**Background**

Army and police bomb disposal teams need a tracked, remote-controlled robot that can reach a suspect device, look at it, move it or disrupt it, with nobody close by. The devices lie in streets, vehicles and upstairs rooms. The maker is a small welding and machining shop that will build 25 robots a year.

**Goals**

- Lift 30 kg at 1.6 m straight ahead of the tracks.
- Grip objects up to 80 mm thick.
- Aim and fire two disruptors that the customer already owns, each with a 32 mm barrel and a mass of 1.5 kg.
- Drive at 4 km/h on the level and climb stairs of 35°.
- Give the operator views of the work, the arm and the ground around the robot.
- Work for three hours on a charge.

**Constraints**

- Pass a 750 mm doorway.
- Weigh no more than 370 kg, for the team's vehicle ramp.
- Run on 24 V, to suit existing chargers.
- Work by radio and, where radio is forbidden, over at least 250 m of cable.
- An emergency stop must halt every drive but leave the picture on.
- A robot without power must be towable.
- Work outdoors in rain and mud.
- Parts and materials should cost no more than 70,000 dollars a robot, and tooling for the whole product no more than 25,000 dollars.
- Large plates don't fit the shop's deburring tumbler, so their edges are finished by hand.

# The design

**Stairs under a heavy arm**

I start with the stairs. With its load the robot is about 360 kg, so a 35° flight asks 360 x 9.81 x sin 35° = 2.0 kN of track pull. The belt's cord runs at a radius of 84.5 mm on the sprocket. At 120 N m a side the tracks pull 2 x 120 / 0.0845 = 2.8 kN, but a motor geared for that gives only 1.6 km/h. Geared for walking pace it gives 40 N m, or 0.95 kN. One ratio can't do both, so each side gets a 750 W two-speed gearmotor and a 12:30 chain. The high range turns the sprocket at 150 rpm, which is 4.8 km/h.

Pull alone doesn't climb stairs. On 35° the weight's line moves back by 70 mm for every 100 mm of height, and a turret and arm put much of the mass high. Longer fixed tracks scrub more and need a wider landing. Flippers 400 mm long would each need about 350 N m to raise half the robot between them, and two more belts. I let the hull slide on its wheel beams instead: 250 mm forward and 50 mm back. Two 7 kN actuators do it, against a slope force below 2 kN.

The sprocket and idler stay on the hull while the road wheels move, so the belt's path changes. The idler therefore runs on a 90 mm slide, pushed by a hydro-pneumatic spring of 1,200 N. A bronze bar takes its side load, so the spring only pushes. A valve shuts the oil in while driving and opens only during a shift.

**Holding 30 kg out ahead**

Turret, lower arm, boom and head give the reach. A fixed boom of full length would stick out 600 mm further whenever the robot turns in a corridor, so the boom is telescopic. Stretched out level, the grip is about 2.46 m from the turret's axis.

The load alone puts 30 x 9.81 x 2.46 = 724 N m on the shoulder, and I estimate nearly as much again for the arm. A rotary gearbox for 1,400 N m would be heavy and dear. A screw actuator ahead of the arm has a lever of 235 mm when the arm is lowered, and 7 kN x 0.235 m = 1,650 N m. It has the same rating as the shift actuators, which helps the cost.

The elbow has two 10 kN actuators. Their lever is 192 mm with the arm stretched out low, but only 46 mm at the boom's lowest angle to the arm. There they give 930 N m against an estimated 870, which is thin. Once the boom is run out by more than 100 mm, the controller therefore keeps the elbow 10° off that angle, where the pair gives 20 kN x 0.069 m = 1,380 N m. With less run out, the load asks at least 30 x 9.81 x 0.5 = 147 N m less, so 930 stand against 723.

The boom is two S355 square tubes, 50 and 40 mm with 3 mm walls, standing on edge so that vee-shaped saddles grip without play. The worst section is the inner tube at the nose guide: about 620 N m over 3,600 mm³ is 170 MPa, half the yield. A self-locking Tr20 x 4 screw moves it.

The head's tilt needs 231 N m. A 22 N m motor through a 30:1 worm at half efficiency gives about 330, and I rate it at 320. That loads the wheel's teeth with 320 / 0.0453 = 7.1 kN. A module 4 wheel of 30 teeth would be about 129 mm across and outgrow the wrist, so I keep module 3, make the bronze teeth 1.2 mm thicker at the steel thread's expense, and throat them so that they wrap the worm. Aluminium bronze is to carry the load, but the stress in its teeth and in the thinned steel thread has to be worked out before release. The teeth have to be ball-milled, a cost that I accept for one small wheel.

A crossed roller ring carries the turret. Worm reducer and gears turn it with 300 N m, enough to hold the loaded arm sideways on a slope of about 12° (300 / 1,400).

The gripper rolls on its own actuator, and a screw closes two alloy steel fingers that open to 91 mm at the tips. The disruptors are clamped 90 mm either side of it, and a 12 mm dowel takes their recoil into the head's tube.

**What 25 a year allows**

Castings would spend the tooling budget on parts needed once or twice a robot. The hull is therefore mostly laser-cut and folded 5052 sheet, TIG-welded, with bores that matter reamed after welding. Arm and turret are mostly 6061 plate, and boxes are milled from the solid. Pins and axles are turned or ground from 42CrMo4 or stainless bar. Large plates keep simple outlines, since their edges are broken by hand.

The belts are the exception: nothing cut or welded gives a continuous rubber track with drive lugs. They get the one mould, and an aramid ply carries the pull. Motors, actuators, bearings, connectors and camera modules are bought. One driver board design serves four places.

**Wires, stops and a dead robot**

Two sealed 12 V, 70 Ah lead-acid batteries sit low in the hull. Lithium would be lighter but dearer, and weight low down is useful here. All drives lie behind one contactor, whose coil is opened by either of two stop buttons, on the rear platform and on the arm. Radio, controller and cameras lie ahead of it.

A slip ring takes power and signals through the turret. Coiled leads follow the telescope. Firing leads have a connector size of their own, so they mate with nothing else. The optical fibre, 300 m of it, is laid on a driven reel by a level wind, and every guide has a 30 mm radius.

For towing, a handle in the tail pulls off both track brakes. Latched out, it would let 330 kg run off down a ramp, so it has a spring return. Someone holds it out by a line looped behind its grip and held in the hand, never tied, and letting go closes the brakes. Without power the low range is engaged, so towing must stay below 1.6 km/h or the motors overspeed.

**Putting it together**

The hull is welded, reamed and coated first. Motors, chains and tensioners follow, then the wheeled beams slide onto their shoes and the belts go on. Deck and turret are built up, then arm, boom, wrist and head, then the rear platform and its frame. The belly hatch carries the electronics tray and closes last. With the robot on blocks, the batteries come out through the same opening. To change a belt, the oil is let out and the idler pushed in.

**Against the brief**

- 30 kg at 1.6 m ahead: the drives and tubes hold it at 1.86 m by calculation, which is 2.46 m less the 0.60 m from the turret's axis to the front of the tracks. The elbow's lift and tipping are to be tested.
- 80 mm grip: the tips open to 91 mm, but at 80 mm each finger splays by about 28°. Flat work then needs friction of tan 28° = 0.53, more than muddy rubber gives: missed in mud, and the hold is to be tested.
- Two disruptors: the clamps fit 32 mm barrels. Their recoil has to be asked of the customer, to size the dowel and clamps by. Recoil is to be tested, and so are aim and firing.
- 4 km/h: met, 4.8 km/h by gearing.
- 35° stairs: pull is met, 2.8 kN against 2.0. Grip and balance are to be tested.
- Views: five cameras are fitted, two of them on pan and tilt heads, but only one of the arm's three is sent at a time. Blind spots are to be tested.
- Three hours: 1.68 kWh allows a mean of 560 W at best. To be tested.
- Doorway: met, 650 mm over the wheel screws against 750.
- Mass: met on an estimate of 330 kg against 370, to be weighed.
- 24 V: met by two 12 V batteries in series and 24 V motors. The existing chargers' plug and charging voltage aren't known yet; the customer must give them, and a charging inlet has to be chosen to suit.
- Radio and cable: both fitted, with 300 m of fibre. Radio range is to be tested.
- Stop with picture: met by the circuit, which cuts every drive and keeps the cameras on. The reel's winder has no brake and runs down by itself.
- Towing: brakes release while the handle is held out, at low speed only. The pull needed to turn the geared motors, and where the tow line hitches on, are still to be settled.
- Rain and mud: gaskets and sealed connectors are fitted, to be tested.
- Parts cost and tooling: not costed, so neither 70,000 nor 25,000 dollars is shown to be kept. That takes a priced parts list and a quote for the mould before release. Shared actuator ratings, one driver board design, lead-acid batteries, cut plate and a single type of mould help to keep both down.

The main compromise is sideways lifting. Over the side or rear, 30 kg is allowed only to 1.5 m from the turret's axis, and 8 kg at full reach. The controller has to enforce this, and to centre the hull before a heavy reach. From reach alone it can't tell 8 kg from 30, so a load-measuring pin holds the shoulder actuator's foot. At 1.5 m the 22 kg between them make 22 x 9.81 x 1.5 = 324 N m, or about 1.4 kN on the 235 mm lever. The pin feels force in one direction only, so a foot on its head keeps it from turning, and the controller allows for the actuator's angle. Without a reading it keeps to 1.5 m. The reading is to be tested. Tipping at both of these limits must also be calculated, from weighed masses, before they go into the controller. The worm wheel runs open in grease, so its wear also needs a test.

The fingers still need parallel links, whose size has to be worked out. A longer jaw head would eat into the tilt's margin. The model that follows doesn't have these links, and they hold up its release.

design.py (build123d, millimetres) builds the pieces and their assembly, and ends with product, the parts list, where each made piece names the folder of its shop programs. Its other words: bodies: what moves as one, the first standing still; joins: how the copies of a body hold; joints: a tree, each at 0 in the pose drawn; flexible: thin and springy; stops: copies that meet at the end of a range; loops: pins that close a linkage; couples: gears, screws, belts and cables; followers: pushed along until they touch; cables: drawn only; order: each copy with the way it comes from, and how far; show: about six seconds of the product at work; yearly: how many are made in a year; spec: the ratings, loads, sizes and flows of such a product; drives: what moves each axis; tools: tool points with their payload; tolerances: datums, sizes and fits that matter, by piece. Part 1 of 9:

FILE: design.py
"""Tracked bomb disposal robot: sliding hull, turret, telescopic arm, tool head with gripper, rear camera platform."""

import math
from contextlib import contextmanager

from build123d import *


# Directions. In a side frame x and y lie in the arm's plane and z points to the robot's left.
X, Y, Z = Vector(1, 0, 0), Vector(0, 1, 0), Vector(0, 0, 1)
SIDES = {"left": 1, "right": -1}
LEAD_IN = 0.5
PRESS = 0.02  # a pressed shaft over its hole
RUN = 0.05  # a running shaft under its hole
WEAR = 0.8  # how far a screw's head lies under a sliding face

# Standard fasteners by thread size
CLEAR = {3: 3.4, 4: 4.5, 5: 5.5, 6: 6.6, 8: 9, 10: 11, 12: 13.5}
CAP_HEAD = {3: (5.5, 2.5), 4: (7, 3), 5: (8.5, 4), 6: (10, 5), 8: (13, 6), 10: (16, 8), 12: (18, 10)}  # ISO 4762: head, key
BUTTON_HEAD = {3: (5.7, 2), 4: (7.6, 2.5), 5: (9.5, 3), 6: (10.5, 4), 8: (14, 5)}  # ISO 7380: head, key
SUNK_HEAD = 2.24  # ISO 10642: head over thread size
LOCK_NUT = {8: (13, 6.8, 9.2), 10: (16, 8.4, 11.4), 16: (24, 14.8, 19.6)}  # ISO 7040: flats, hexagon, height
WASHER = {6: (6.4, 12, 1.6), 8: (8.4, 24, 2), 10: (10.5, 20, 2), 16: (17, 30, 3)}  # ISO 7093 for M8, else ISO 7089
KEY_W, KEY_H, KEY_L, KEY_SEAT = 8, 7, 28, 4  # DIN 6885 A, for a 25 shaft
END_WASHER_D, END_WASHER_T = 36, 3

# Bearings and bushes: bore, outside, width (a raceway's depth, or a flange's diameter and thickness)
WHEEL_BEARING = (20, 42, 12)
SPROCKET_BEARING = (30, 62, 16)
THRUST_BEARING = (12, 32, 10, 2)
WORM_BEARING = (15, 35, 11.75, 2)
SPINDLE_BEARING = (50, 65, 7)
SHOULDER_BUSH = (30, 38, 20, 46, 4)
PIVOT_BUSH = (25, 32, 16, 39, 3.5)
ELBOW_BUSH = (25, 32, 32, 39, 3.5)
REEL_BUSH = (16, 22, 16, 28, 3)

# Circular connectors, MIL-DTL-38999 series II with box-mounting sockets. By shell size: flange, screw pitch, barrel, back, coupling nut, panel hole
SHELLS = {12: (26.2, 20.6, 19, 17.5, 26.2, 18), 14: (28.6, 23, 22.2, 20.6, 29.4, 21), 16: (31, 24.6, 25.4, 23.8, 32.5, 24)}
SHELL_OF = {"": 12, "firing": 14, "harness": 16, "power": 16}  # only the firing lead has shell 14, so that it mates with nothing else
SOCKET_FLANGE_T, SOCKET_STUB, SOCKET_H, NUT_GAP = 2, 7, 10, 4
PLUG_L, ELBOW_H, ELBOW_REACH = {12: 52, 14: 52, 16: 45}, 40, 24
FEED_Y = 21  # the arm's supply and signal leads lie side by side
GLAND_STUB, GLANDS = 8, {12: (15, 17), 16: (20, 21)}  # cable glands by thread: flats, height

# Linear actuators
EYE_PIN, CROSS_PIN_D, EYE_W = 16, 25, 29
ACTUATOR_OFFSET, ACTUATOR_NECK = 75, 24
STOUT_BUILD, SLIM_BUILD = (64, 58, 44, EYE_W), (54, 52, 42, 22)  # across gearbox, motor, tube and rod
# From the rear eye to the ends of gearbox, motor and tube, and to the rod's eye when drawn in
SHIFT_UNIT = (146, 233, 540, 578)
SHOULDER_UNIT = (92, 190, 461, 486)
ELBOW_UNIT = (76, 172, 354, 374)

# Circuit boards
BOARD_L, BOARD_W, BOARD_T, BOARD_R = 120, 80, 1.6, 3
BOARD_PITCH = (110, 70)
BOARD_HOLE = 3.2
BOARD_INLETS, BOARD_OUTLETS = (-40, -18, 8, 36), (-39, -13, 13, 39)  # terminals along the two long edges
STANDOFF_LOW, STANDOFF_HIGH, STANDOFF_STUD = 10, 30, 5

# Hull, in the side frame: x to the rear, y up, z to the left
HULL_HALF, HULL_SIDE_T, BELLY_T, BELLY_R = 205, 6, 5, 8
HULL_IN = HULL_HALF - HULL_SIDE_T
HULL_NOSE, HULL_TAIL, HULL_BOTTOM, HULL_TOP = -375, 660, 150, 379
HULL_LINE = [(HULL_NOSE, HULL_TOP), (HULL_NOSE, 330), (-225, HULL_BOTTOM), (510, HULL_BOTTOM), (HULL_TAIL, 300), (HULL_TAIL, HULL_TOP)]
WELD_LAND = 6
FLOOR = HULL_BOTTOM + BELLY_T
GASKET_T, GASKET_FREE, DECK_T = 1, 1.2, 10  # the gaskets are squeezed by a sixth
DECK = HULL_TOP + GASKET_T + DECK_T
TOP_RAIL_W, TOP_RAIL_H, TOP_RAIL_X = 20, 15, (HULL_NOSE + BELLY_T, HULL_TAIL - BELLY_T)
TOP_RAIL_Z, TOP_RAIL_GAP = HULL_IN - TOP_RAIL_W / 2, 1.5  # the weld fills the gap at each end
DECK_SCREWS = (-340, -120, 0, 180)
NOSE_HOLES = [(-362, y) for y in (-135, -45, 45, 135)]
SWITCH_X, SWITCH_Y = 362, 112
ISOLATOR_AT, ISOLATOR_BODY, ISOLATOR_FLANGE, ISOLATOR_PITCH, ISOLATOR_STUDS = (SWITCH_X, -SWITCH_Y), (46, 36), (58, 4), 46, (13, 18)
BATTERY, BATTERY_X, BATTERY_POSTS, BATTERY_PAD = (175, 278, 170), (-117, 217), 112, (60, 60, 25)
BATTERY_BAY, BATTERY_BAR_T, BATTERY_BAR_Z, BATTERY_HEADROOM, BULKHEAD_T = 186, 10, 38, 4.5, 10
BATTERY_MAT, BATTERY_CUSHION = (132, 270, 4), (120, 6)  # each battery slides on PTFE, under two narrow foam strips
VENT, VENT_THREAD, HULL_STUD = (-160, 345), 12, (10, 345)
BATTERY_TOP = FLOOR + BATTERY_MAT[2] + BATTERY[2]
BULKHEADS = [x + k * BATTERY_BAY / 2 for x, k in zip(BATTERY_X, (-1, 1))]
MAT_X, MAT_SCREWS = [x + k * ((BATTERY[0] - BATTERY_MAT[0]) / 2 - 6) for x, k in zip(BATTERY_X, (-1, 1))], (-100, 100)
# The belly hatch drops between the slide rails with the electronics tray and the batteries' inner stops.
# With the robot on blocks, each battery is then pulled to the opening by its strap and follows it
HATCH, HATCH_OPENING, HATCH_PITCH, BATTERY_STOP = (245, 332, 6), (205, 296), (225, 314), (270, 46)
HATCH_TOP = HULL_BOTTOM - GASKET_T
HATCH_SCREWS = [(i * HATCH_PITCH[0] / 2, j * HATCH_PITCH[1] / 4) for i in (-1, 0, 1) for j in (-2, -1, 0, 1, 2) if i or abs(j) == 2]
FUSE_REACH = 36
CROSS_MEMBERS, CROSS_MEMBER_T, KNEE_H = (-165, 345), 20, 150

# Grab bars: the foot's middle and the way the arms lean
GRAB_BARS = ((-218, -1), (268, 1))
GRAB_D, GRAB_REACH, GRAB_RISE, GRAB_ARM_T, GRAB_ARM_Z = 20, 58, 78, 6, 201
GRAB_FOOT, GRAB_FOOT_Z, GRAB_SCREW_PITCH = (56, 42, 6), 189, 28

# Electronics tray
TRAY, TRAY_X, TRAY_MOUNT_H = (134, 290, 4), 50, 20
TRAY_MOUNTS = (114, 182, (0, 44))
TRAY_BOARDS = (0, -98)
# Length, width and height of each unit, and its place on the tray
TRAY_UNITS = {"Traction driver": ((90, 76, 45), (0, 107)), "Contactor": ((44, 44, 62), (-32, 42)), "Fuse block": ((36, 42, 35), (36, -11)), "Drive fuses": ((36, 42, 35), (36, 35)), "Converter": ((44, 52, 24), (-32, -12))}

# Running gear
TRACK_Z = 268
WHEEL_PITCH, WHEEL_TREAD, WHEEL_FLANGE = 187, 100, 116
BELT_W, BELT_T, CLEAT_H, CLEATS, BELT_START = 90, 10, 18, 37, 47
LUG_H, LUG_Z, LUG_ROOT, LUG_TIP = 18, (17, 31), 27, 7
CORD_W, CORD_T, CORD_LINE, CORD_PIN = 86, 2, 6, 6  # the ply lies over both treads, 6 from the running face
AXLE_H = CLEAT_H + BELT_T + WHEEL_TREAD / 2
ROCKER = (8, 0, 0, 0, 0, 8)
WHEELS = [((k - 2.5) * WHEEL_PITCH, AXLE_H + rise) for k, rise in enumerate(ROCKER)]
TREAD_Z, FLANGE_Z, WHEEL_Z, AXLE_END = 33, 46, 52, 47  # from the belt's middle
WHEEL_DIMPLES = (5, 36, 14, 1.5)  # count, radius, diameter, depth
BEAM_T, BEAM_H, BEAM_Y, BEAM_SETBACK = 30, 90, 90, 6
RAIL_L, RAIL_H, RAIL_W, RAIL_WALL, RAIL_Z = 900, 80, 40, 8, 208
RAIL_SCREWS = [k * WHEEL_PITCH for k in (-2, -1, 0, 1, 2)]
RAIL_GAP = TRACK_Z - BEAM_T / 2 - RAIL_Z
RAIL_LIP, RAIL_MOUTH = 6, 48
SHOE_L, SHOE_PLAY, SHOE_GROOVE, SHOE_BOLTS, SHOE_BOLT_SEAT, LINER_SCREWS = 90, 0.2, 3, (-12, 12), 1.5, (-22, 22)
NECK_H = RAIL_MOUTH - 4  # of the cross members, where they enter the rails
SHOE_H, SHOE_LINER = RAIL_H - 2 * RAIL_WALL - SHOE_PLAY, (70, 9.5, 2, 4)  # length, height, flanks and crown of the PTFE liners
SHOE_T = RAIL_W - RAIL_WALL - RAIL_LIP - 2 * SHOE_PLAY
SHOE_Z = RAIL_Z - RAIL_WALL - SHOE_PLAY - SHOE_T / 2
SHOE_SEAT = SHOE_LINER[2] + SHOE_GROOVE - SHOE_T / 2
SHIFT_REAR, SHIFT_FRONT, SHIFT_RANGE = (391, 186), (-438, 158), (-50, 250)
SHIFT_LUG_T, SHIFT_LUG_BORE, SHIFT_LUG_Y, LUG_DOWEL = 12, 20, 123, (10, 30)
SHIFT_LUG_DOWELS, SHIFT_LUG_BOLTS = [(x, SHIFT_LUG_Y) for x in (-436, -336)], [(x, SHIFT_LUG_Y) for x in (-414, -386, -358)]
ANCHOR_FOOT, ANCHOR_POST = 40, 28
ANCHOR_SHANK, ANCHOR_SPIGOT, ANCHOR_BOSS = 25, 36, 44

# Idler and tensioner; their frame has x down the slide
IDLER, TENSION_ANGLE, TENSION_RANGE = (-392, 367), -41, (-35, 55)  # the shift uses -24 to 45; the rest is for the belt's tolerance
YOKE_D, YOKE_L, YOKE_W, YOKE_RISER = 56, 62, 36, 40
YOKE_FOOT, YOKE_FOOT_X, YOKE_FOOT_Z = (24, 56), 72, (-55, -19)  # holds the guide bar, inboard of the spring
YOKE_SCREWS = [(YOKE_FOOT_X, -20), (YOKE_FOOT_X, 20)]
GUIDE_BAR, GUIDE_BAR_Z, GUIDE_BAR_SPIGOT, GUIDE_BAR_PLAY = (32, 25, 168), -37, 22, 0.2
GREASE_PLUGS, GREASE_PLUG_Z = (166, 192, 218), -24
GUIDE_POST, GUIDE_D, GUIDE_T = (138, -70), 16, 6
GUIDE_POST_L = TRACK_Z + YOKE_FOOT_Z[0] + 0.2 - HULL_HALF
TENSIONER_X, TENSIONER_L, TENSIONER_D = 140, 105, 50
TENSIONER_SCREWS = [(x, y) for x in (158, 205) for y in (-18, 18)]
GAS_SPRING_X, GAS_SPRING_D, GAS_SPRING_L = 129, 32, 112
GAS_ROD_D, GAS_ROD_COLLAR = 25, (30, 8)
GAS_SPRING_BORE = GAS_SPRING_D + 0.5  # the tube floats, so that no side load reaches its rod
GLAND_T, GLAND_SPIGOT, GLAND_SEAT = 14, 6, 36
SPRING_PORT, HOSE_D, HOSE_WAY = 12, 5, (260, 19)  # the spring's banjo, and where its hose enters the hull
LOCK_VALVE, LOCK_VALVE_AT, LOCK_VALVE_PITCH, ACCUMULATOR = (98, 38, 30), (-309, 338), 86, (74, 103)  # in the side frame
RUBBING_T, RUBBING_SCREWS = 8, [(118, 72), (262, 66)]
DEFLECTOR_Y, DEFLECTOR_T, DEFLECTOR_SCREWS = 27, 3, [(216, 42), (260, 42)]
DEFLECTOR_SPAN, DEFLECTOR_FOOT, DEFLECTOR_REACH, DEFLECTOR_FORK = (207, 352), (322, 23, 14), 98, (296, 24)  # the foot's end and widths; the fork's root and inner prong

# Track drive
SPROCKET, SPROCKET_TREAD, SPROCKET_FLANGE, SPROCKET_BORE = (548, 302), 157, 180, 124
SPROCKET_TEETH, SPROCKET_RIM_T, SPROCKET_PIN_R, SPROCKET_PIN = 14, 10, 71, (6, 30)
SPROCKET_SCREWED, SPROCKET_SCREW_SEAT = (-5, -3, -1, 1, 3, 5), 9  # the teeth that take a screw, and its head's height
SPROCKET_WEB_T, SPROCKET_HUB, SHAFT_SEAT = 14, (46, 36), 25
CARTRIDGE_D, CARTRIDGE_FLANGE, CARTRIDGE_BOLTS, CARTRIDGE_Z = 76, 110, 46, (180, 249)
SHAFT_Z, SHAFT_COLLAR, SHAFT_KEYS = (148, 304), (196, 226), (164.5, 266)
CHAIN_PITCH, CHAIN_ROLLER, CHAIN_LINKS, CHAIN_TEETH, CHAIN_Z, CHAIN_TOOTH_W = 12.7, 8.5, 44, (12, 30), 164, 7.2  # ISO 606 08B-1
CHAIN_CENTRES, CHAIN_ANGLE = 141.3, 189
DRIVE_PLATE_Z, DRIVE_PLATE_T, MOTOR_PILOT, MOTOR_BOLTS = 140, 6, 32, 37.5
TAKE_UP = (-2, 4)  # each motor slides so far along its chain's line, away from the sprocket
GEARBOX_D, BRAKE_D, RELEASE_LEVER = 90, 110, (78, -123)  # of the traction motors
JACK_BLOCK, JACK_GAP, JACK_SCREW_L = (30, 24, 12), 4, 25
JACK_Z = DRIVE_PLATE_Z - JACK_BLOCK[1] / 2
RELEASE_H, RELEASE_THREAD, RELEASE_L, RELEASE_PULL = 340, 16, 60, 20  # the towing handle in the hull's tail
DRIVE_COVER_D, DRIVE_COVER_H, DRIVE_COVER_BOLTS, DRIVE_OPENING = 122, 45, 54, 88
STRIPPER_T, STRIPPER_POSTS = 8, [(26, 40), (96, -106)]
STRIPPER_BOLTS, STRIPPER_POST_L = 16, 27
MOTOR_SHAFT_END = 27
HULL_SOCKET = (93, 245)

# Turret; its frame stands on the floor under its axis, with z up
TURRET_X, TURRET_RANGE = 55, (-180, 180)
DRUM_D, DRUM_BOTTOM, DRUM_TOP, SKIRT_T = 366, 393, 480, 5
DRUM_FLOOR_T, DRUM_RIM_T, DRUM_RIM_BORE, DRUM_TOP_T, DRUM_BOLTS = 20, 12, 316, 12, 168
RING_RECESS, DRUM_DOWEL, REDUCER_PILOT = 5, (8, 20), 42  # these three set the centres of the slew gears
SLEW_RING, SLEW_RACE = (160, 295, 35), 227.5
SLEW_BOLTS, SLEW_INNER_BOLTS, SLEW_OUTER_BOLTS = 12, 92, 135
RING_SEAT = DRUM_BOTTOM + DRUM_FLOOR_T - RING_RECESS
GEAR_SEAT = RING_SEAT + SLEW_RING[2]
BACKLASH = 0.12
SLEW_MODULE, SLEW_TEETH, SLEW_FACE, SLEW_OUTPUT = 2, (107, 18), 20, 16
SLEW_WORM_CENTRES, SLEW_WORM_WHEEL = 40, 67
SLIP_RING_BOLTS, WEEP_D = 33, 4  # the weep hole drains the slip ring's well
CIRCLIP_GROOVE, CIRCLIP_SEAT = 15.2, 3  # DIN 471 groove on the pinion's shaft
SLEW_SHAFT_X, SLEW_SHAFT_H, SLEW_SHAFT_HALF, SLEW_SHAFT_D = -46, 40, 17, 10
COUPLING_D, COUPLING_L, COUPLING_HUB = 30, 35, 11  # jaw coupling, size 14
SLEW_REDUCER, SLEW_REDUCER_AT = (128, 84, 60), (-18, -119)
SLEW_MOTOR, SLEW_MOTOR_Y = (80, 78), 76
SLEW_UNIT_SCREWS = [(-66, -105), (30, -105), (22, -138), (-70, 95), (-22, 130)]
SPEAKER_AT, SPEAKER_ANGLE, SPEAKER_FLATS, SPEAKER_L, SPEAKER_H, SPEAKER_D = (-125, -93), 205, 84, 44, 68, 70
TURRET_BOX, TURRET_BOX_X, TURRET_LID_T, TURRET_SOCKET_H = (96, 88, 76), 24, 6, 36
TURRET_WINDOW, TURRET_WINDOW_H, TURRET_LID_SCREWS = (70, 40), 42, [(y, z) for y in (-37, 37) for z in (11, 69)]  # in the box's back, under the lid
TURRET_GLANDS, PANEL_GLAND_H = {"panel": (16, (0, 0)), "speaker": (12, (2, -26)), "slew sensor": (12, (26, -16))}, 124  # thread and place
CLEVIS_X, CLEVIS_H, CLEVIS_HALF = -142, 35, 25
LOAD_PIN_HEAD, LOAD_PIN_FOOT = (22, 25), (20, 5)  # the head's diameter and length; the foot's width and thickness

# Shoulder
SHOULDER, SHOULDER_RANGE = (TURRET_X, 710), (-26, 61)
CHEEK_W, CHEEK_T, CHEEK_Z, CHEEK_SCREWS = 156, 20, 52, (-67, -22, 22, 67)
SHIELD_Z, SHIELD_T, SHIELD_DROP, SHIELD_SCREWS = 84, 6, 138, [(-57, -110), (57, -110)]
SENSOR_COVER_D, SENSOR_COVER_H, SENSOR_COVER_RISE = 150, 20, 50
SENSOR_COVER_SCREWS = [(x, y) for x in (-40, 40) for y in (10, 54)]  # from the shoulder's axis
SENSOR_D, SENSOR_FLANGE, SENSOR_SCREWS = 16, 44, 18
MAGNET_RECESS, MAGNET_DEPTH = (16, 2), 2.5  # in the end of the shoulder pin
PANEL, PANEL_DROP, PANEL_SOCKETS = (150, 62, 32), 112, (-49.5, -16.5, 16.5, 49.5)

# Lower arm; its frame stands at the shoulder, with y along the arm and x to its back
ARM_LEAN, ARM_HALF, ARM_PLATE_T, ARM_BACK = 18, 40, 8, -32
ARM_WEB, ARM_WEB_T = (60, 600), 6
ARM_FRONT = ((-63, 30), (-87, 550))  # the plate that closes the box, behind the shoulder actuator
ARM_SCREWS = [(-46, 130), (-46, 340)]
ARM_PIN, ELBOW_IN_ARM = (-114, 578), (86, 639)
SHOULDER_HUB_D, ELBOW_HUB_D, PIN_BOSS_D = 54, 42, 33
SHOULDER_PLAY = 0.5  # end play between the bushes
ELBOW_ACTUATOR_Z = 98
DRIVER_BOX, DRIVER_BOX_Y, DRIVER_BOX_FLOOR, DRIVER_BOX_SCREWS, LID_T = (171, 116, 84), 172, 6, 72, 3
SIDE_SOCKETS, SIDE_BUTTON, LID_SOCKET_X, END_SOCKET = [(26, 50), (-26, 52)], (1, 68), -68, (20, 62)
APRON_END, APRON_W, ARM_STOP_X, ARM_STOP = -128, 96, -109, (12, 18)  # the stop button's thread and depth
ARM_STOP_GLAND_Z = 28
PLINTH, PLINTH_AT, KEY_SWITCH_L, LAMP_L = (53, 42, 14), (-15.5, 57), 26, 19  # the plinth keeps the key switch clear of the boards
INDEX_PLATE, INDEX_PLATE_AT = (78, 26, 2), (-44, 16)
PLUG_BOX, PLUG_BOX_Y, PLUG_BOX_SOCKETS = (217, 80, 40), 374, [(x, y) for x in (-37, 2, 41, 80) for y in (-19, 19)]
PLUG_BOX_KINDS = ["harness" if k + 1 in (1, 4, 7) else "" for k in range(len(PLUG_BOX_SOCKETS))]
TOOL_BOARD, TOOL_BOARD_PITCH, TOOL_BOARD_X = (120, 56), (80, 46), -30
TOOL_BOARD_SOCKETS = {"supply": -20, "tools": -5, "brake": 7.5, "key": 18}  # across its upper end

# Boom; its frame stands at the elbow, with x toward the tail
BOOM_DIP, ELBOW_RANGE, TELESCOPE_STROKE = 14, (-85, 2), 600
BOOM_Y = 62
OUTER_TUBE, OUTER_SPAN = (50, 3, 6), (-440, 437)  # side, wall, corner radius
INNER_TUBE, INNER_SPAN = (40, 3, 6), (-470, 350)
CRADLE_Z, CRADLE_T, TAIL_PIN, TAIL_SHAFT_D = 44, 12, (378, -6), 25
FRONT_SADDLE, REAR_SADDLE = (40, 70), (300, 40)  # start, length
SADDLE_SCREWS, SADDLE_BOLT_Z = [(55, 9), (95, 9), (310, -6), (330, -6)], 45
SADDLE_GAP, SADDLE_EAR, SEAT_R = 2, (54, 16), 4.5  # each half stops short of the middle, and the seats clear the tube's corners
LATCH_AT, LATCH_PIVOT, LATCH_REACH, LATCH_LUG_DROP, LATCH_EAR, LATCH_SEAT = 28, (54, -11), 64, 20, 24, 1  # along the front saddle, then from the boom's axis
SWING_BOLT, LATCH_PIN, LATCH_NUT, LATCH_WASHER = (8, 55, 18, 9), (8, 30), (13, 24), (8.4, 16, 1.6)  # DIN 444: thread, length, eye, its width; DIN 6334: flats, height
THRUST_BLOCK_L, SLIDER_L, SLIDER_SPIGOT = 40, 30, 35
SLIDER_HEAD, SLIDER_PAD, SLIDER_PAD_PITCH = 39, (14, 4, 5), 22  # the pads' diameter, stem and its length; they straddle the tube's seam
LEAD_SCREW, LEAD_SCREW_TIP, LEAD_NUT_D = (20, 4), -288, 30  # Tr20 x 4
NOSE_GUIDE = (62, 40)
TAIL_MODULE, TAIL_TEETH, TAIL_FACE, TAIL_MOTOR_ANGLE = 2, (36, 44), 14, 9
TAIL_PLATE_T, TAIL_CAP_L, TAIL_RADII = 10, 45, (44, 52)
TAIL_GEAR_TOP, THRUST_BOLTS, TAIL_CAP_GRIP = 35, 22, 17
COVER_GLAND, LEVER_X = (-18, 0), -244
TAIL_GAP, TAIL_COLLAR, TAIL_MOTOR_BOLTS = 22, (94, 27), 38
MOTOR_COVER_D, MOTOR_COVER_L, MOTOR_COVER_WALL = 86, 192, 3
MOTOR_COVER_SEAT = MOTOR_COVER_D - 2 * MOTOR_COVER_WALL - 0.8  # clears the bore of a tube as drawn
ACCESSORY_CLAMP, ACCESSORY_SIZE = (-290, 60), 80
ACCESSORY_PLAY, LEVER_BOSS = 1, (28, 6)  # the bore passes the largest painted tube, 50.6
ACCESSORY_SCREWS = [(-276, 34), (-244, 34), (-244, 90)]
SIDE_CAMERA, SIDE_CAMERA_ANGLE, SIDE_PLATE_T = (-312, 63), -9, 6
TOP_CAMERA, TOP_CAMERA_AT, TOP_CAMERA_ANGLE = (130, 70, 70), (-348, 148), -7
TOP_CAMERA_SCREWS = [(-10, 0), (40, 12), (40, -12)]
TOP_CAMERA_LID_SCREWS = [(-61.5, 22), (-61.5, -22), (61.5, 22), (61.5, -22), (-20, 31.5), (20, 31.5), (-20, -31.5), (20, -31.5)]

# Wrist, in the boom's frame
HEAD_PIVOT, HEAD_DROP, TILT_RANGE = (-625, 48), 59, (-125, 55)
WRIST_BACK, WRIST_TOP, WRIST_KEEL, WRIST_HALF, WRIST_SLOT = -488, 103, 4, 30, 28.4
WRIST_NOSE, WRIST_ROOF, SLOT_BACK, WRIST_PLUGS = [(-644, WRIST_TOP), (-655, 72)], 3, 40, [(-618, 94), (-504, 34)]
WRIST_SPIGOT, WRIST_BOLT_X = (32, 44), -510
WORM_MODULE, WORM_PITCH_D, WORM_RATIO, WORM_L, WORM_NECK = 3, 28, 30, 40, 20  # one start, right-handed
WORM_ANGLE = math.degrees(math.asin(WORM_MODULE / WORM_PITCH_D))
WHEEL_MODULE = WORM_MODULE / math.cos(math.radians(WORM_ANGLE))  # in the wheel's plane
WORM_CENTRES, WORM_LEAD = (WORM_PITCH_D + WHEEL_MODULE * WORM_RATIO) / 2, math.pi * WHEEL_MODULE
WORM_WHEEL_FACE, WORM_WHEEL_HUB, WORM_DRIVE_D = 24, 50, 14
WORM_FLANK, WORM_THINNING, WHEEL_ROOT_R = 20, 1.2, 0.8  # the steel thread gives up this much of its thickness to the bronze teeth
WORM_X = HEAD_PIVOT[0] + WORM_CENTRES
WORM_SHOULDER, WORM_TOP, WORM_FLAT = 28, 85, 18  # from the worm's middle
TILT_GEARBOX, TILT_GEARBOX_PITCH, WORM_COVER_T, TILT_MOTOR_H = (54, 54, 7), 42, 11, 22
TILT_MOTOR_CENTRES, TILT_MOTOR_ANGLE, TILT_CAN, TILT_CAN_START = 31, 45, (42, 80), 38  # its can points to the rear and the right
TILT_SQUARES, TILT_MIDDLE_D = (25.5, 19), 31  # under the wheel and in the yoke
WRIST_BOX, WRIST_BOX_AT, WRIST_BOX_SCREWS, WRIST_BOX_SINK = (52, 50, 64), (-513, 4), [(-21, 0), (21, 0)], 4.5
WRIST_SOCKETS = {"wrist upper": (17, "harness"), "wrist lower": (49, "firing")}
WRIST_OUTLET, WRIST_SLOT_SIZE, WRIST_LEADS = 12, (30, 9), {"tools": (4, -12.5), "head camera": (6, -5), "gripper": (7, 4), "tilt": (4, 12)}  # each lead's diameter and place
CABLE_SEAL, SEAL_SQUEEZED, SEAL_PLATE_T, SEAL_SCREWS = (47, 20, 4), 3.2, 2, [(-19, 0), (19, 0)]
TERMINALS, TERMINALS_AT = (88, 28, 20), (-550, 84)

# Head; its frame stands at the pivot, with y along the head and x to its top side
YOKE_PLATE_Z, YOKE_PLATE_T, YOKE_PLATE_R = 34, 12, 34
HEAD_BLOCK, HEAD_BOLT, HEAD_SCREWS = (68, 57), (5, 96), [(-20, 78), (-20, 115)]
HEAD_TUBE, HEAD_TUBE_X, HEAD_TUBE_SPAN = (42, 4), 5, (68, 339)
HEAD_BACK, RAIL_SCREW_Z = -30, 16
GRIPPER_RAIL, GRIPPER_RAIL_SPAN, GRIPPER_RAIL_SCREW = (60, 30, 4), (85, 340), 97
CARRIER, CARRIER_SPAN, CARRIER_SCREWS = (50, 3, 4), (225, 526), (306, 330)
TOOL_BLOCK, TOOL_X, TOOL_Z, TOOL_D, TOOL_SCREWS = (322, 46), 17, 90, 32, (-13, 47)
TOOL_BOSS, TOOL_RECESS = (296, 44, 64, 100), 88  # start, length, height and width of the block's middle, which is set back for the gripper
TOOL_CAP_T, TOOL_SPAN, MUZZLE_D = 22, (277, 622), 30
STAND_OFF_SPAN, STAND_OFF_TURN, BLADE_T, STAND_OFF_PAD, STAND_OFF_COLLAR = (575, 696), 35, 2.5, (22, 3, 27), (35, 12)  # a pad's diameter, thickness and radius
TOOL_DOWEL, TOOL_DOWEL_Z = (12, 60), TOOL_BOSS[0] + TOOL_BOSS[1] / 2 - 3  # takes recoil and roll torque into the head tube
CARRIER_SIDE_SCREWS, RAIL_SIDE_SCREWS, HOUSING_SIDE_SCREWS = [(-10, 240), (0, 378)], [(10, 245), (10, 268)], (435, 472)
CAMERA_POST, CAMERA_POST_W, CAMERA_POST_TOP, CAMERA_DISC = (164, 50), 40, 91, (84, 6)
CAMERA_SHOE, CAMERA_SHOE_X, CAMERA_SHOE_SCREWS = (130, 234), (18, 40), (142, 224)  # the post's foot, along the tube
HEAD_SOCKET_AT = (56, 229)
CARRIER_LEAD, GROMMET_D, CRUSH_SLEEVE = 287, 20, (10, 1.5)
SOCKET_BRACKET = (40, 4, 32)  # leg, wall, length
LINE_BACKSHELL, LINE_PLUG_L = (21, 42), 88

# Gripper, along the head
ROLL_X, GRIPPER_TUBE, GRIPPER_SPAN, GRIPPER_CAP_T, GRIPPER_SPIGOT = 22, (80, 3, 5), (353, 508), 12, 10
ROLL_UNIT, ROLL_UNIT_BOLTS, ROLL_OUTPUT_BOLTS = (70, 66), 28, 13
SPINDLE_SPAN, SPINDLE_BORE, SPINDLE_FLOOR = (435, 535), 43, 6
JAW_HEAD, JAW_SPIGOT, FINGER_PIN = (90, 44, 53), 12, (8, 40)
JAW_MOTOR_SIZE, JAW_MOTOR_BOLTS, JAW_MOTOR_SHAFT = (42, 70), 17.5, 10
FINGER_T, FINGER_PIVOT, FINGER_LEVER, FINGER_KNUCKLE, FINGER_L, FINGER_SWING = 12, (34, 35), 17.5, 10, 76, 16
FINGER_PAD_T, FINGER_HEEL, FINGER_NOTCH = 3, 40, (58, 26, 8)  # the notch's middle, width and depth
JAW_SCREW_D, JAW_PITCH, JAW_TRAVEL, JAW_FLOOR, JAW_COLLAR, GRIPPER_LEAD = 12, 2, 4.8, 13, 16, 395  # Tr12 x 2
JAW_SCREW_END = JAW_SPIGOT + JAW_HEAD[2] - 0.5
JAW_BEARING, JAW_WASHER = (12, 26, 4), (12, 24, 1.5)  # for closing and for opening
CROSSHEAD, JAW_NUT_D, JAW_NUT_SPAN = (40, 20, 24), 18, (-17, 13)
PALM, PALM_SCREWS = (54, JAW_HEAD[1], 4), (28, 33)

# Cameras: z is the line of sight, and the mounting face lies at -y
CAMERA_TUBE, CAMERA_SPAN, CAMERA_HOOD = (60, 3, 4), (-72, 100), 15
REAR_CAMERA_SPAN, LENS_SOCKET_Z = (-92, 100), -56
CAMERA_ROOM = 0.5  # for the tolerance of a tube as drawn
CAMERA_INSIDE = CAMERA_TUBE[0] - 2 * CAMERA_TUBE[1] - CAMERA_ROOM
CAMERA_BAND, BAND_L, BAND_SCREWS, KNOB_STUD = (70, 4, 6), 78, (58, 40), 10
CAMERA_BACK_T, CAMERA_BACK_SPIGOT, CAMERA_WINDOW_Z = 3, 9, 45
MODULE_L, MODULE_W, MODULE_SCREWS = 100, 44, 19

# Rear platform, in the floor's frame
PLATFORM_T, PLATFORM_HALF, PLATFORM_SPAN, PLATFORM_SCREWS, PLATFORM_TONGUE = 8, 220, (305, 746), (392, 556), (700, 150)
PLATFORM_PAD, PLATFORM_PAD_X = (108, 50, 10), 366
FEED_THROUGH, FEED_THROUGH_AT, FEED_THROUGH_PITCH, FEED_THROUGH_H = (42, 42, 4), (630, -165), 32, 38
BEARER_W = 40
PLATFORM = DECK + 2 * PLATFORM_T
PEDESTAL, PEDESTAL_AT, PEDESTAL_WALL, PEDESTAL_TIES = (160, 100, 185), (514, 170), 4, (138, 78)
PEDESTAL_WINDOW, PEDESTAL_LID, PEDESTAL_LID_H = (126, 84), (156, 108), 126
PEDESTAL_LID_SCREWS = [(-71, 0), (71, 0), (-38, 48), (38, 48), (-38, -48), (38, -48)]
PEDESTAL_PLATE, PEDESTAL_PLATE_H, PEDESTAL_PLATE_SCREWS = (150, 64), 36, [(-46, -12), (46, -12)]
PEDESTAL_SOCKETS = (150, 112)
PLATFORM_SOCKETS = [(362, -18), (362, 18)]
BRIDGE = PLATFORM + PEDESTAL[2] + PLATFORM_T
PAN_BASE, PAN_BOLTS, TILT_AXIS_H, TILT_TABLE, CAMERA_DIP = (96, 12), 42, 58, 72, 11
PAN_RANGE, CAMERA_TILT_RANGE, PAN_SOCKET = (-178, 178), (-64, 46), (56, 0, 42)
REEL_X, REEL_D, REEL_CORE, REEL_L, REEL_BOTTOM, REEL_FLANGE_T, REEL_BOLTS = 576, 228, 80, 112, 418, 3, 28
REEL_BOSS, REEL_COLLAR, REEL_SPIGOT = 32, 7, 18
ROTARY_JOINT, ROTARY_JOINT_THREAD, ROTARY_JOINT_STEM, FIBRE_WAY_Z = (12, 35, 43), 12, 6, 60  # up the hub: its foot, shoulder and top
FIBRE_D, FIBRE_BEND, FIBRE_H = 3, 30, REEL_BOTTOM + REEL_FLANGE_T + REEL_L / 2  # every guide has the fibre's least bend radius
LEVEL_WIND_AT, LEVEL_WIND_POST, LEVEL_WIND_PITCH, LEVEL_WIND_TRAVEL, LEVEL_WIND_SLEEVE = (682, 194), 28, 38, 51, (36, -8, 16)
GUIDE_EYE_AT, GUIDE_EYE_ANGLE, GUIDE_EYE = (650, 145), 53, (8, 38, 57)  # throat, outside, flare each way
FAIRLEAD_THROAT, FAIRLEAD_SPIGOT, FAIRLEAD_FLARE = 12, 28, (-25, 80)
FAIRLEAD_BLOCK, POST_FITTING_X, POST_FITTING_PITCH = (40, 58, 12), 16, 44
WINDER, WINDER_SCREWS = (168, 90, 72), (44, 110)
FIBRE_BOX, FIBRE_BOX_X = (46, 250, 188), 719
POST_X, POST_TUBE, POST_TOP, POST_FOOT, POST_FOOT_PITCH = 752, (50, 30, 3, 4), 705, (60, 68, 6), (44, 52)
MAST_Y, MAST_SPRING_H, MAST_POST, MAST_OFFSET, MAST_ANGLE, MAST_CLAMP_H = 185, 95, (20, 170), 28, -90, 920
FRAME_HALF, REEL_HUB_TOP, AERIAL_STUD = 208, 161, 14
MAST_TUBE, MAST_SPAN, RADOME = (18, 2), (770, 1100), (100, 108)
ROD_AERIAL_Y, ROD_SPRING, ROD_STUD, ROD_AERIAL, ROD_CONE = -24, (16, 60), 42, (16, 138), (60, 30)
COAX_D, COAX_JACK, COAX_PLUG = 5, (6.35, 8), (9, 22)  # SMA, inside the mast


def polar(radius, angle, centre=(0, 0)):
    return (centre[0] + radius * math.cos(math.radians(angle)), centre[1] + radius * math.sin(math.radians(angle)))


def ring(radius, count, start=0, centre=(0, 0)):
    return [polar(radius, start + 360 * k / count, centre) for k in range(count)]


def corners(length, width, centre=(0, 0)):
    return [(centre[0] + i * length / 2, centre[1] + j * width / 2) for i in (-1, 1) for j in (-1, 1)]


def swung(point, angle, centre=(0, 0)):
    """A point of a frame that stands at centre, turned by angle."""
    return polar(point[1], angle + 90, polar(point[0], angle, centre))


def heading(a, b):
    return math.degrees(math.atan2(b[1] - a[1], b[0] - a[0]))


def level(points, z):
    return [(x, y, z) for x, y in points]


def outline(*points, on=Plane.XY):
    """Sketch of a polygon; a third number rounds that corner."""
    flat = [p[:2] for p in points]
    area = sum(a[0] * b[1] - a[1] * b[0] for a, b in zip(flat, flat[1:] + flat[:1]))
    with BuildSketch(on) as sketch:
        Polygon(*(flat if area > 0 else flat[::-1]), align=None)
        for x, y, radius in (p for p in points if len(p) == 3):
            fillet(sketch.vertices().sort_by_distance((x, y, 0))[0], radius)
    return sketch.sketch


def section(*points):
    """Half section of a turned piece from (diameter, z); a third number chamfers that corner."""
    with BuildSketch(Plane.XZ) as sketch:
        Polygon(*[(p[0] / 2, p[1]) for p in points], align=None)
        for d, z, size in (p for p in points if len(p) == 3):
            chamfer(sketch.vertices().sort_by_distance((d / 2, z, 0))[0], size)
    return sketch.sketch


def pad(length, width, radius=0, z=0, centre=(0, 0), wall=0):
    """Sketch of a rectangle with round corners; with a wall, of a box section."""
    with BuildSketch(Plane.XY.offset(z)) as sketch:
        with Locations(centre):
            for inset, mode in ((0, Mode.ADD), (wall, Mode.SUBTRACT))[: 2 if wall else 1]:
                if radius > inset:
                    RectangleRounded(length - 2 * inset, width - 2 * inset, radius - inset, mode=mode)
                else:
                    Rectangle(length - 2 * inset, width - 2 * inset, mode=mode)
    return sketch.sketch


def disc(d, z=0, centre=(0, 0), bore=0):
    with BuildSketch(Plane.XY.offset(z)) as sketch:
        with Locations(centre):
            Circle(d / 2)
            if bore:
                Circle(bore / 2, mode=Mode.SUBTRACT)
    return sketch.sketch


def hexagon(flats, z=0):
    with BuildSketch(Plane.XY.offset(z)) as sketch:
        RegularPolygon(flats / 2, 6, major_radius=False)
    return sketch.sketch


def wraps(wheels):
    """Where a band round wheels (x, y, radius), listed anticlockwise, meets and leaves each, as angles."""
    leaves = [heading(a, b) - math.degrees(math.acos((a[2] - b[2]) / math.dist(a[:2], b[:2]))) for a, b in zip(wheels, wheels[1:] + wheels[:1])]
    return [(leaves[k - 1], leaves[k - 1] + (leaves[k] - leaves[k - 1]) % 360) for k in range(len(wheels))]


def band(wheels, grow=0, z=0):
    """Sketch of all that a band round the wheels encloses."""
    arcs = [[polar(w[2] + grow, angle, w) for angle in (a, (a + b) / 2, b)] for w, (a, b) in zip(wheels, wraps(wheels))]
    with BuildSketch(Plane.XY.offset(z)) as sketch:
        with BuildLine():
            for arc, following in zip(arcs, arcs[1:] + arcs[:1]):
                ThreePointArc(*arc)
                Line(arc[2], following[0])
        make_face()
    return sketch.sketch

def stations(wheels, count, grow=0, start=0):
    """Evenly spaced places on a band: point, outward angle, and the index of the wheel it lies on."""
    runs, angles = [], wraps(wheels)
    for k, (wheel, (a, b)) in enumerate(zip(wheels, angles)):
        following = wheels[(k + 1) % len(wheels)]
        runs.append((math.radians(b - a) * (wheel[2] + grow), math.dist(polar(wheel[2], b, wheel), polar(following[2], b, following))))
    total, found = sum(map(sum, runs)), []
    for n in range(count):
        s, k = (start + n * total / count) % total, 0
        while s > sum(runs[k]):
            s, k = s - sum(runs[k]), k + 1
        radius = wheels[k][2] + grow
        angle = angles[k][0] + math.degrees(min(s, runs[k][0]) / radius)
        found.append((swung((radius, max(s - runs[k][0], 0)), angle, wheels[k]), angle, k if s < runs[k][0] else None))
    return found


def teeth(module, count, z=0):
    """Sketch of a 20 degree involute gear with a tooth on +x."""
    pitch = module * count / 2
    base, root, tip = pitch * math.cos(math.radians(20)), pitch - 1.25 * module, pitch + module
    involute = lambda r: math.tan(math.acos(base / r)) - math.acos(base / r)
    half = lambda r: math.degrees((math.pi * module / 2 - BACKLASH) / (2 * pitch) + involute(pitch) - involute(max(r, base)))
    low, step = max(base, root), 360 / count
    with BuildSketch(Plane.XY.offset(z)) as sketch:
        with BuildLine():
            edges = [Edge.make_line(polar(tip, -half(tip)), polar(tip, half(tip))), Edge.make_line(polar(root, half(low)), polar(root, step - half(low)))]
            for flank in (-1, 1):
                edges.append(Edge.make_three_point_arc(*[polar(r, flank * half(r)) for r in (low, 0.6 * low + 0.4 * tip, tip)]))
                if low > root:
                    edges.append(Edge.make_line(polar(root, flank * half(low)), polar(low, flank * half(low))))
            add([edge.rotate(Axis.Z, k * step) for k in range(count) for edge in edges])
        make_face()
    return sketch.sketch


def bosses(points, d, length, way=Z, mode=Mode.ADD):
    with Locations(*[Plane(p, z_dir=way).location for p in points]):
        Cylinder(d / 2, length, align=(Align.CENTER, Align.CENTER, Align.MIN), mode=mode)


def holes(points, d, depth=None, way=-Z):
    """Holes from their mouths along way; without a depth, right through."""
    if depth is None:
        points, depth = [Vector(p) - way * 1000 for p in points], 2000
    bosses(points, d, depth, way, Mode.SUBTRACT)


def mouths(points, d, way=-Z, size=LEAD_IN):
    """A 45 degree lead-in at the mouths of holes."""
    with Locations(*[Plane(p, z_dir=way).location for p in points]):
        Cone(d / 2 + size, d / 2 - 0.2, size + 0.2, align=(Align.CENTER, Align.CENTER, Align.MIN), mode=Mode.SUBTRACT)


def countersunk(points, size, depth=None, way=-Z, under=0):
    holes(points, CLEAR[size], depth, way)
    mouths(points, CLEAR[size], way, (SUNK_HEAD * size - CLEAR[size]) / 2 + under)


def keyway(bore, width, over):
    extrude(pad(bore / 2 + over, width, centre=((bore / 2 + over) / 2, 0)), 500, both=True, mode=Mode.SUBTRACT)


def flat_on(x, low, high):
    """Takes off what lies beyond x between two heights."""
    extrude(pad(20, 40, z=low, centre=(x + 10, 0)), high - low, mode=Mode.SUBTRACT)


def case(size, wall, ends, floor, radius):  # boxes and lids close on flange sealant, which is not drawn
    """A box from the solid, open toward +z, whose end walls or corners take the screws."""
    length, width, height = size
    extrude(pad(length, width, 4), height)
    extrude(pad(length - 2 * ends, width - 2 * wall, radius, z=floor), height, mode=Mode.SUBTRACT)


def thread(d, pitch, start, end, male=False):
    return {"male": male, "d": d, "pitch": pitch, "from": list(start), "to": list(end)}


def tapped(points, d, pitch, depth, way=-Z):
    return [thread(d, pitch, p, Vector(p) + way * depth) for p in points]


# Standard parts


def make_cap_screw(size, length):
    head, key = CAP_HEAD[size]
    with BuildPart() as screw:
        revolve(section((0, -length), (size, -length, size / 10), (size, 0), (head, 0), (head, size, size / 10), (0, size)))
        extrude(hexagon(key, size), -0.55 * size, mode=Mode.SUBTRACT)
    return screw.part


def make_button_screw(size, length):
    head, key = BUTTON_HEAD[size]
    with BuildPart() as screw:
        with BuildSketch(Plane.XZ):
            with BuildLine():
                Polyline((0.65 * key, 0.55 * size), (0, 0.55 * size), (0, -length), (0.4 * size, -length), (size / 2, size / 10 - length), (size / 2, 0), (head / 2, 0), (head / 2, size / 12))
                RadiusArc((head / 2, size / 12), (0.65 * key, 0.55 * size), -0.7 * head)
            make_face()
        revolve()
        extrude(hexagon(key, 0.55 * size), -0.35 * size, mode=Mode.SUBTRACT)
    return screw.part


def make_countersunk_screw(size, length):
    head = SUNK_HEAD * size
    with BuildPart() as screw:
        revolve(section((0, -length), (size, -length, size / 10), (size, (size - head) / 2), (head, 0), (0, 0)))
        extrude(hexagon(0.6 * size), -0.35 * size, mode=Mode.SUBTRACT)
    return screw.part


def make_set_screw(size, length):
    with BuildPart() as screw:
        revolve(section((0, -length), (size, -length, size / 8), (size, 0), (0, 0)))
        extrude(hexagon(size / 2), -0.4 * size, mode=Mode.SUBTRACT)
    return screw.part


def make_lock_nut(size):
    flats, body, height = LOCK_NUT[size]
    with BuildPart() as nut:
        extrude(hexagon(flats), body)
        revolve(section((0, body), (0.94 * flats, body), (0.8 * flats, height), (0, height)))
        holes([(0, 0)], size)
    return nut.part


def make_washer(size):
    bore, outside, thickness = WASHER[size]
    with BuildPart() as washer:
        extrude(disc(outside, bore=bore), thickness)
    return washer.part


def make_dowel(d, length):
    with BuildPart() as pin:
        revolve(section((0, 0), (d, 0, LEAD_IN), (d, length, LEAD_IN), (0, length)))
    return pin.part


def make_key():
    with BuildPart() as key:
        with BuildSketch():
            SlotOverall(KEY_L, KEY_W)
        extrude(amount=KEY_H)
    return key.part


def raceway(d, width, depth):
    """Where the balls lock a bearing's rings to each other"""
    return [(d, width / 2 - depth), (d + 2 * depth, width / 2), (d, width / 2 + depth)] if depth else []


def make_inner_ring(bore, outside, width, race=0):
    land = bore + 0.32 * (outside - bore)
    with BuildPart() as inner:
        revolve(section((bore, 0, 0.3), (land, 0), *raceway(land, width, race), (land, width), (bore, width, 0.3)))
    return inner.part


def make_outer_ring(bore, outside, width, race=0):
    seal, land = bore + 0.32 * (outside - bore) + 0.1, bore + 0.72 * (outside - bore)
    with BuildPart() as outer:
        revolve(section((seal, 0.3), (land, 0.3), (land, 0), (outside, 0, 0.3), (outside, width, 0.3), (land, width), (land, width - 0.3), (seal, width - 0.3), *raceway(seal, width, race)[::-1]))
    return outer.part


def make_bush(bore, outside, length, flange, lip):
    with BuildPart() as bush:
        revolve(section((bore, lip - length), (outside, lip - length, LEAD_IN), (outside, 0), (flange, 0), (flange, lip), (bore, lip, LEAD_IN)))
    return bush.part


def make_plain_bush(bore, outside, length):
    with BuildPart() as bush:
        revolve(section((bore, 0, 0.3), (outside, 0, LEAD_IN), (outside, length, LEAD_IN), (bore, length, 0.3)))
    return bush.part


def make_standoff(length):
    with BuildPart() as standoff:
        extrude(hexagon(5.5), length)
        bosses([(0, 0, 0)], 3, STANDOFF_STUD, -Z)
        holes([(0, 0, length)], 3, 7)
    return standoff.part


def socket_screws(shell):
    return corners(SHELLS[shell][1], SHELLS[shell][1])


def socket_seats(points, depth=None, way=-Z, kind=""):
    """A panel hole and four M3 threads for each socket."""
    shell = SHELL_OF[kind]
    holes(points, SHELLS[shell][5], depth, way)
    holes([Plane(p, z_dir=way).from_local_coords(q) for p in points for q in socket_screws(shell)], 3, depth, way)


def socket_shell(shell, depth):
    flange, _, barrel, back, _, _ = SHELLS[shell]
    extrude(pad(flange, flange, 2.5), SOCKET_FLANGE_T)
    revolve(section((0, -depth), (back, -depth, 1), (back, 1), (barrel, 1), (barrel, SOCKET_H, LEAD_IN), (0, SOCKET_H)))
    holes(socket_screws(shell), 3.2)


def make_socket(shell=12):  # its flange gasket is not drawn
    with BuildPart() as socket:
        socket_shell(shell, SOCKET_STUB)
        holes([(0, 0, SOCKET_H)], SHELLS[shell][2] - 5, 7)
    return socket.part


def bayonet(shell=12, male=False):
    return [thread(SHELLS[shell][2], 1, (0, 0, SOCKET_FLANGE_T if male else NUT_GAP), (0, 0, SOCKET_H), male)]


def coupling_nut(top, shell=12):
    _, _, barrel, _, nut, _ = SHELLS[shell]
    revolve(section((barrel, NUT_GAP), (nut, NUT_GAP, 1), (nut, top, 1), (0, top), (0, SOCKET_H), (barrel, SOCKET_H)))
    holes(ring(nut / 2 + 1.2, 10), 4)


def make_straight_plug(shell=12):
    with BuildPart() as plug:
        coupling_nut(20, shell)
        revolve(section((0, 20), (18, 20), (18, 23), (21, 23), (21, 31), (17, 32), (16, 41), (11, PLUG_L[shell]), (0, PLUG_L[shell])))
    return plug.part


def make_elbow_plug(shell=12):
    bend = 10
    with BuildPart() as plug:
        coupling_nut(20, shell)
        revolve(section((0, 20), (18, 20), (18, 23), (21, 23), (21, ELBOW_H - bend, 1), (0, ELBOW_H - bend)))
        revolve(disc(16, ELBOW_H - bend), Axis((bend, 0, ELBOW_H - bend), Y), 90)
        with Locations(Plane((bend, 0, ELBOW_H), z_dir=X).location):
            Cone(7.5, 5.5, ELBOW_REACH - bend, align=(Align.CENTER, Align.CENTER, Align.MIN))
    return plug.part


def make_dust_cap():
    with BuildPart() as cap:
        coupling_nut(17)
        bosses([(0, 0, 17)], 7, 2)
    return cap.part


def make_actuator_case(unit, eye, pin=Y, widths=STOUT_BUILD):
    (box_end, motor_end, tube_end, _), (box, motor, tube, rod) = unit, widths
    half = box / 2
    with BuildPart() as body:
        extrude(band([(0, 0, half - 1), (ACTUATOR_OFFSET, 0, half - 1)], z=ACTUATOR_NECK), box_end - ACTUATOR_NECK)
        extrude(pad(box, box, 8, ACTUATOR_NECK), box_end - ACTUATOR_NECK)
        for seam in (ACTUATOR_NECK + 0.55 * (box_end - ACTUATOR_NECK), box_end - 12):
            extrude(band([(half, 0, half + 0.5), (ACTUATOR_OFFSET, 0, half + 0.5)], z=seam), 4)
        bosses(level(ring(half + 0.5, 4, 45), box_end), 9, 4)
        bosses([(ACTUATOR_OFFSET, 0, box_end)], motor, motor_end - box_end - 8)
        chamfer(body.edges().sort_by(Axis.Z)[-1], 3)
        bosses([(ACTUATOR_OFFSET, 0, motor_end - 8)], 30, 8)
        bosses([(0, 0, box_end)], tube, tube_end - box_end)
        bosses([(0, 0, tube_end - 8)], tube + 2, 8)
        revolve(section((0, -14), (EYE_W, -14, 3), (EYE_W, ACTUATOR_NECK), (0, ACTUATOR_NECK)))
        holes([(0, 0, tube_end)], rod + 0.2, tube_end - box_end)
        holes([(0, 0, 0)], eye + 0.1, way=pin)
    return body.part


def make_actuator_rod(unit, eye, widths=STOUT_BUILD):
    length = unit[3] - unit[0] - 0.5
    with BuildPart() as rod:
        extrude(disc(widths[3]), -length)
        revolve(section((0, -14), (EYE_W, -14), (EYE_W, 14, 3), (0, 14)))
        if eye > EYE_PIN:
            bosses([(0, 0.2 - EYE_W / 2, 0)], eye + 17, EYE_W - 0.4, Y)
        holes([(0, 0, 0)], eye + 0.1, way=Y)
    return rod.part


def make_end_washer():
    with BuildPart() as washer:
        extrude(disc(END_WASHER_D, bore=CLEAR[8]), END_WASHER_T)
    return washer.part


def make_tilt_end_cap():
    with BuildPart() as cap:
        extrude(disc(END_WASHER_D, bore=CLEAR[8]), END_WASHER_T)
        holes(ring(13, 4, 45), 4)
    return cap.part


def eye_pin_end(shoulder):
    """The M10 end of an actuator's pin, from its shoulder outward."""
    return [(EYE_PIN - RUN, shoulder, LEAD_IN), (7.7, shoulder), (7.7, shoulder + 3), (10, shoulder + 3), (10, shoulder + 16, 1.2), (0, shoulder + 16)]


def both_ends(half):
    """A section that is alike on both sides of z = 0."""
    return [(p[0], -p[1], *p[2:]) for p in half[::-1]] + half


def make_board(size=(BOARD_L, BOARD_W), pitch=BOARD_PITCH):
    with BuildPart() as board:
        extrude(pad(*size, BOARD_R), BOARD_T)
        holes(corners(*pitch), BOARD_HOLE)
    return board.part


def make_axis_driver_board():
    return make_board()


def make_controller_board():
    return make_board()


def make_tool_board():
    return make_board(TOOL_BOARD, TOOL_BOARD_PITCH)


# Hull
MOTOR = polar(CHAIN_CENTRES, CHAIN_ANGLE, SPROCKET)
JACK_PORT = (HULL_TAIL, MOTOR[1] + (HULL_TAIL - MOTOR[0]) * math.tan(math.radians(CHAIN_ANGLE)))  # a long key reaches each jack screw from the tail
BELT_WHEELS = [(*w, WHEEL_TREAD / 2) for w in WHEELS[:2] + WHEELS[-2:]] + [(*SPROCKET, SPROCKET_TREAD / 2), (*IDLER, WHEEL_TREAD / 2)]
BELT_LUGS = stations(BELT_WHEELS, 2 * CLEATS, CORD_LINE, BELT_START)
CHAIN_WHEELS = [(*centre, CHAIN_PITCH / 2 / math.sin(math.pi / count)) for centre, count in zip((MOTOR, SPROCKET), CHAIN_TEETH)]
CHAIN_ROLLERS = stations(CHAIN_WHEELS, CHAIN_LINKS)
SPROCKET_TURN = next(angle for _, angle, wheel in BELT_LUGS if wheel == len(BELT_WHEELS) - 2) + 180 / SPROCKET_TEETH
SPROCKET_SCREWS = [polar(SPROCKET_PIN_R, 360 * k / SPROCKET_TEETH) for k in SPROCKET_SCREWED]
MOTOR_TURN = [angle for _, angle, wheel in CHAIN_ROLLERS if wheel == 0][2]


def on_slide(*points):
    """Points of the tensioner's frame in the side frame."""
    return [swung(p, TENSION_ANGLE, IDLER) for p in points]


def hull_line(inward):
    """The belly's outer line, moved inward."""
    angles = [heading(a, b) for a, b in zip(HULL_LINE, HULL_LINE[1:])]
    return [polar(inward / math.cos(math.radians(b - a) / 2), (a + b) / 2 + 90, p) for p, a, b in zip(HULL_LINE, angles[:1] + angles, angles + angles[-1:])]


def make_hull_side():
    line, (post_x, post_y) = hull_line(-WELD_LAND), GUIDE_POST
    ear = on_slide((post_x - 30, 0), (post_x - 18, post_y - 16), (post_x + 18, post_y - 16), (post_x + 30, 0))
    with BuildPart() as side:
        extrude(outline(line[0], *[(*p, 15) for p in line[1:-1]], line[-1]), HULL_SIDE_T / 2, both=True)
        extrude(outline(ear[0], (*ear[1], 12), (*ear[2], 12), ear[3]), HULL_SIDE_T / 2, both=True)
        holes([SPROCKET], CARTRIDGE_D + 0.4)
        holes(ring(CARTRIDGE_BOLTS, 6, 0, SPROCKET), 6)
        holes([MOTOR], DRIVE_OPENING)
        holes(ring(DRIVE_COVER_BOLTS, 4, 54, MOTOR), 5)
        holes([SHIFT_REAR], ANCHOR_SPIGOT + 0.3)
        holes(on_slide(*TENSIONER_SCREWS), CLEAR[8])
        holes(on_slide(GUIDE_POST), 8)
        holes([VENT, *on_slide(HOSE_WAY)], VENT_THREAD)
        holes(ring(LOCK_VALVE_PITCH / 2, 2, 0, LOCK_VALVE_AT), 5)
        holes([HULL_STUD], 6)
        holes(on_slide(*RUBBING_SCREWS), 6)
        holes(on_slide(*DEFLECTOR_SCREWS), 5)
        socket_seats([HULL_SOCKET])
    return side.part
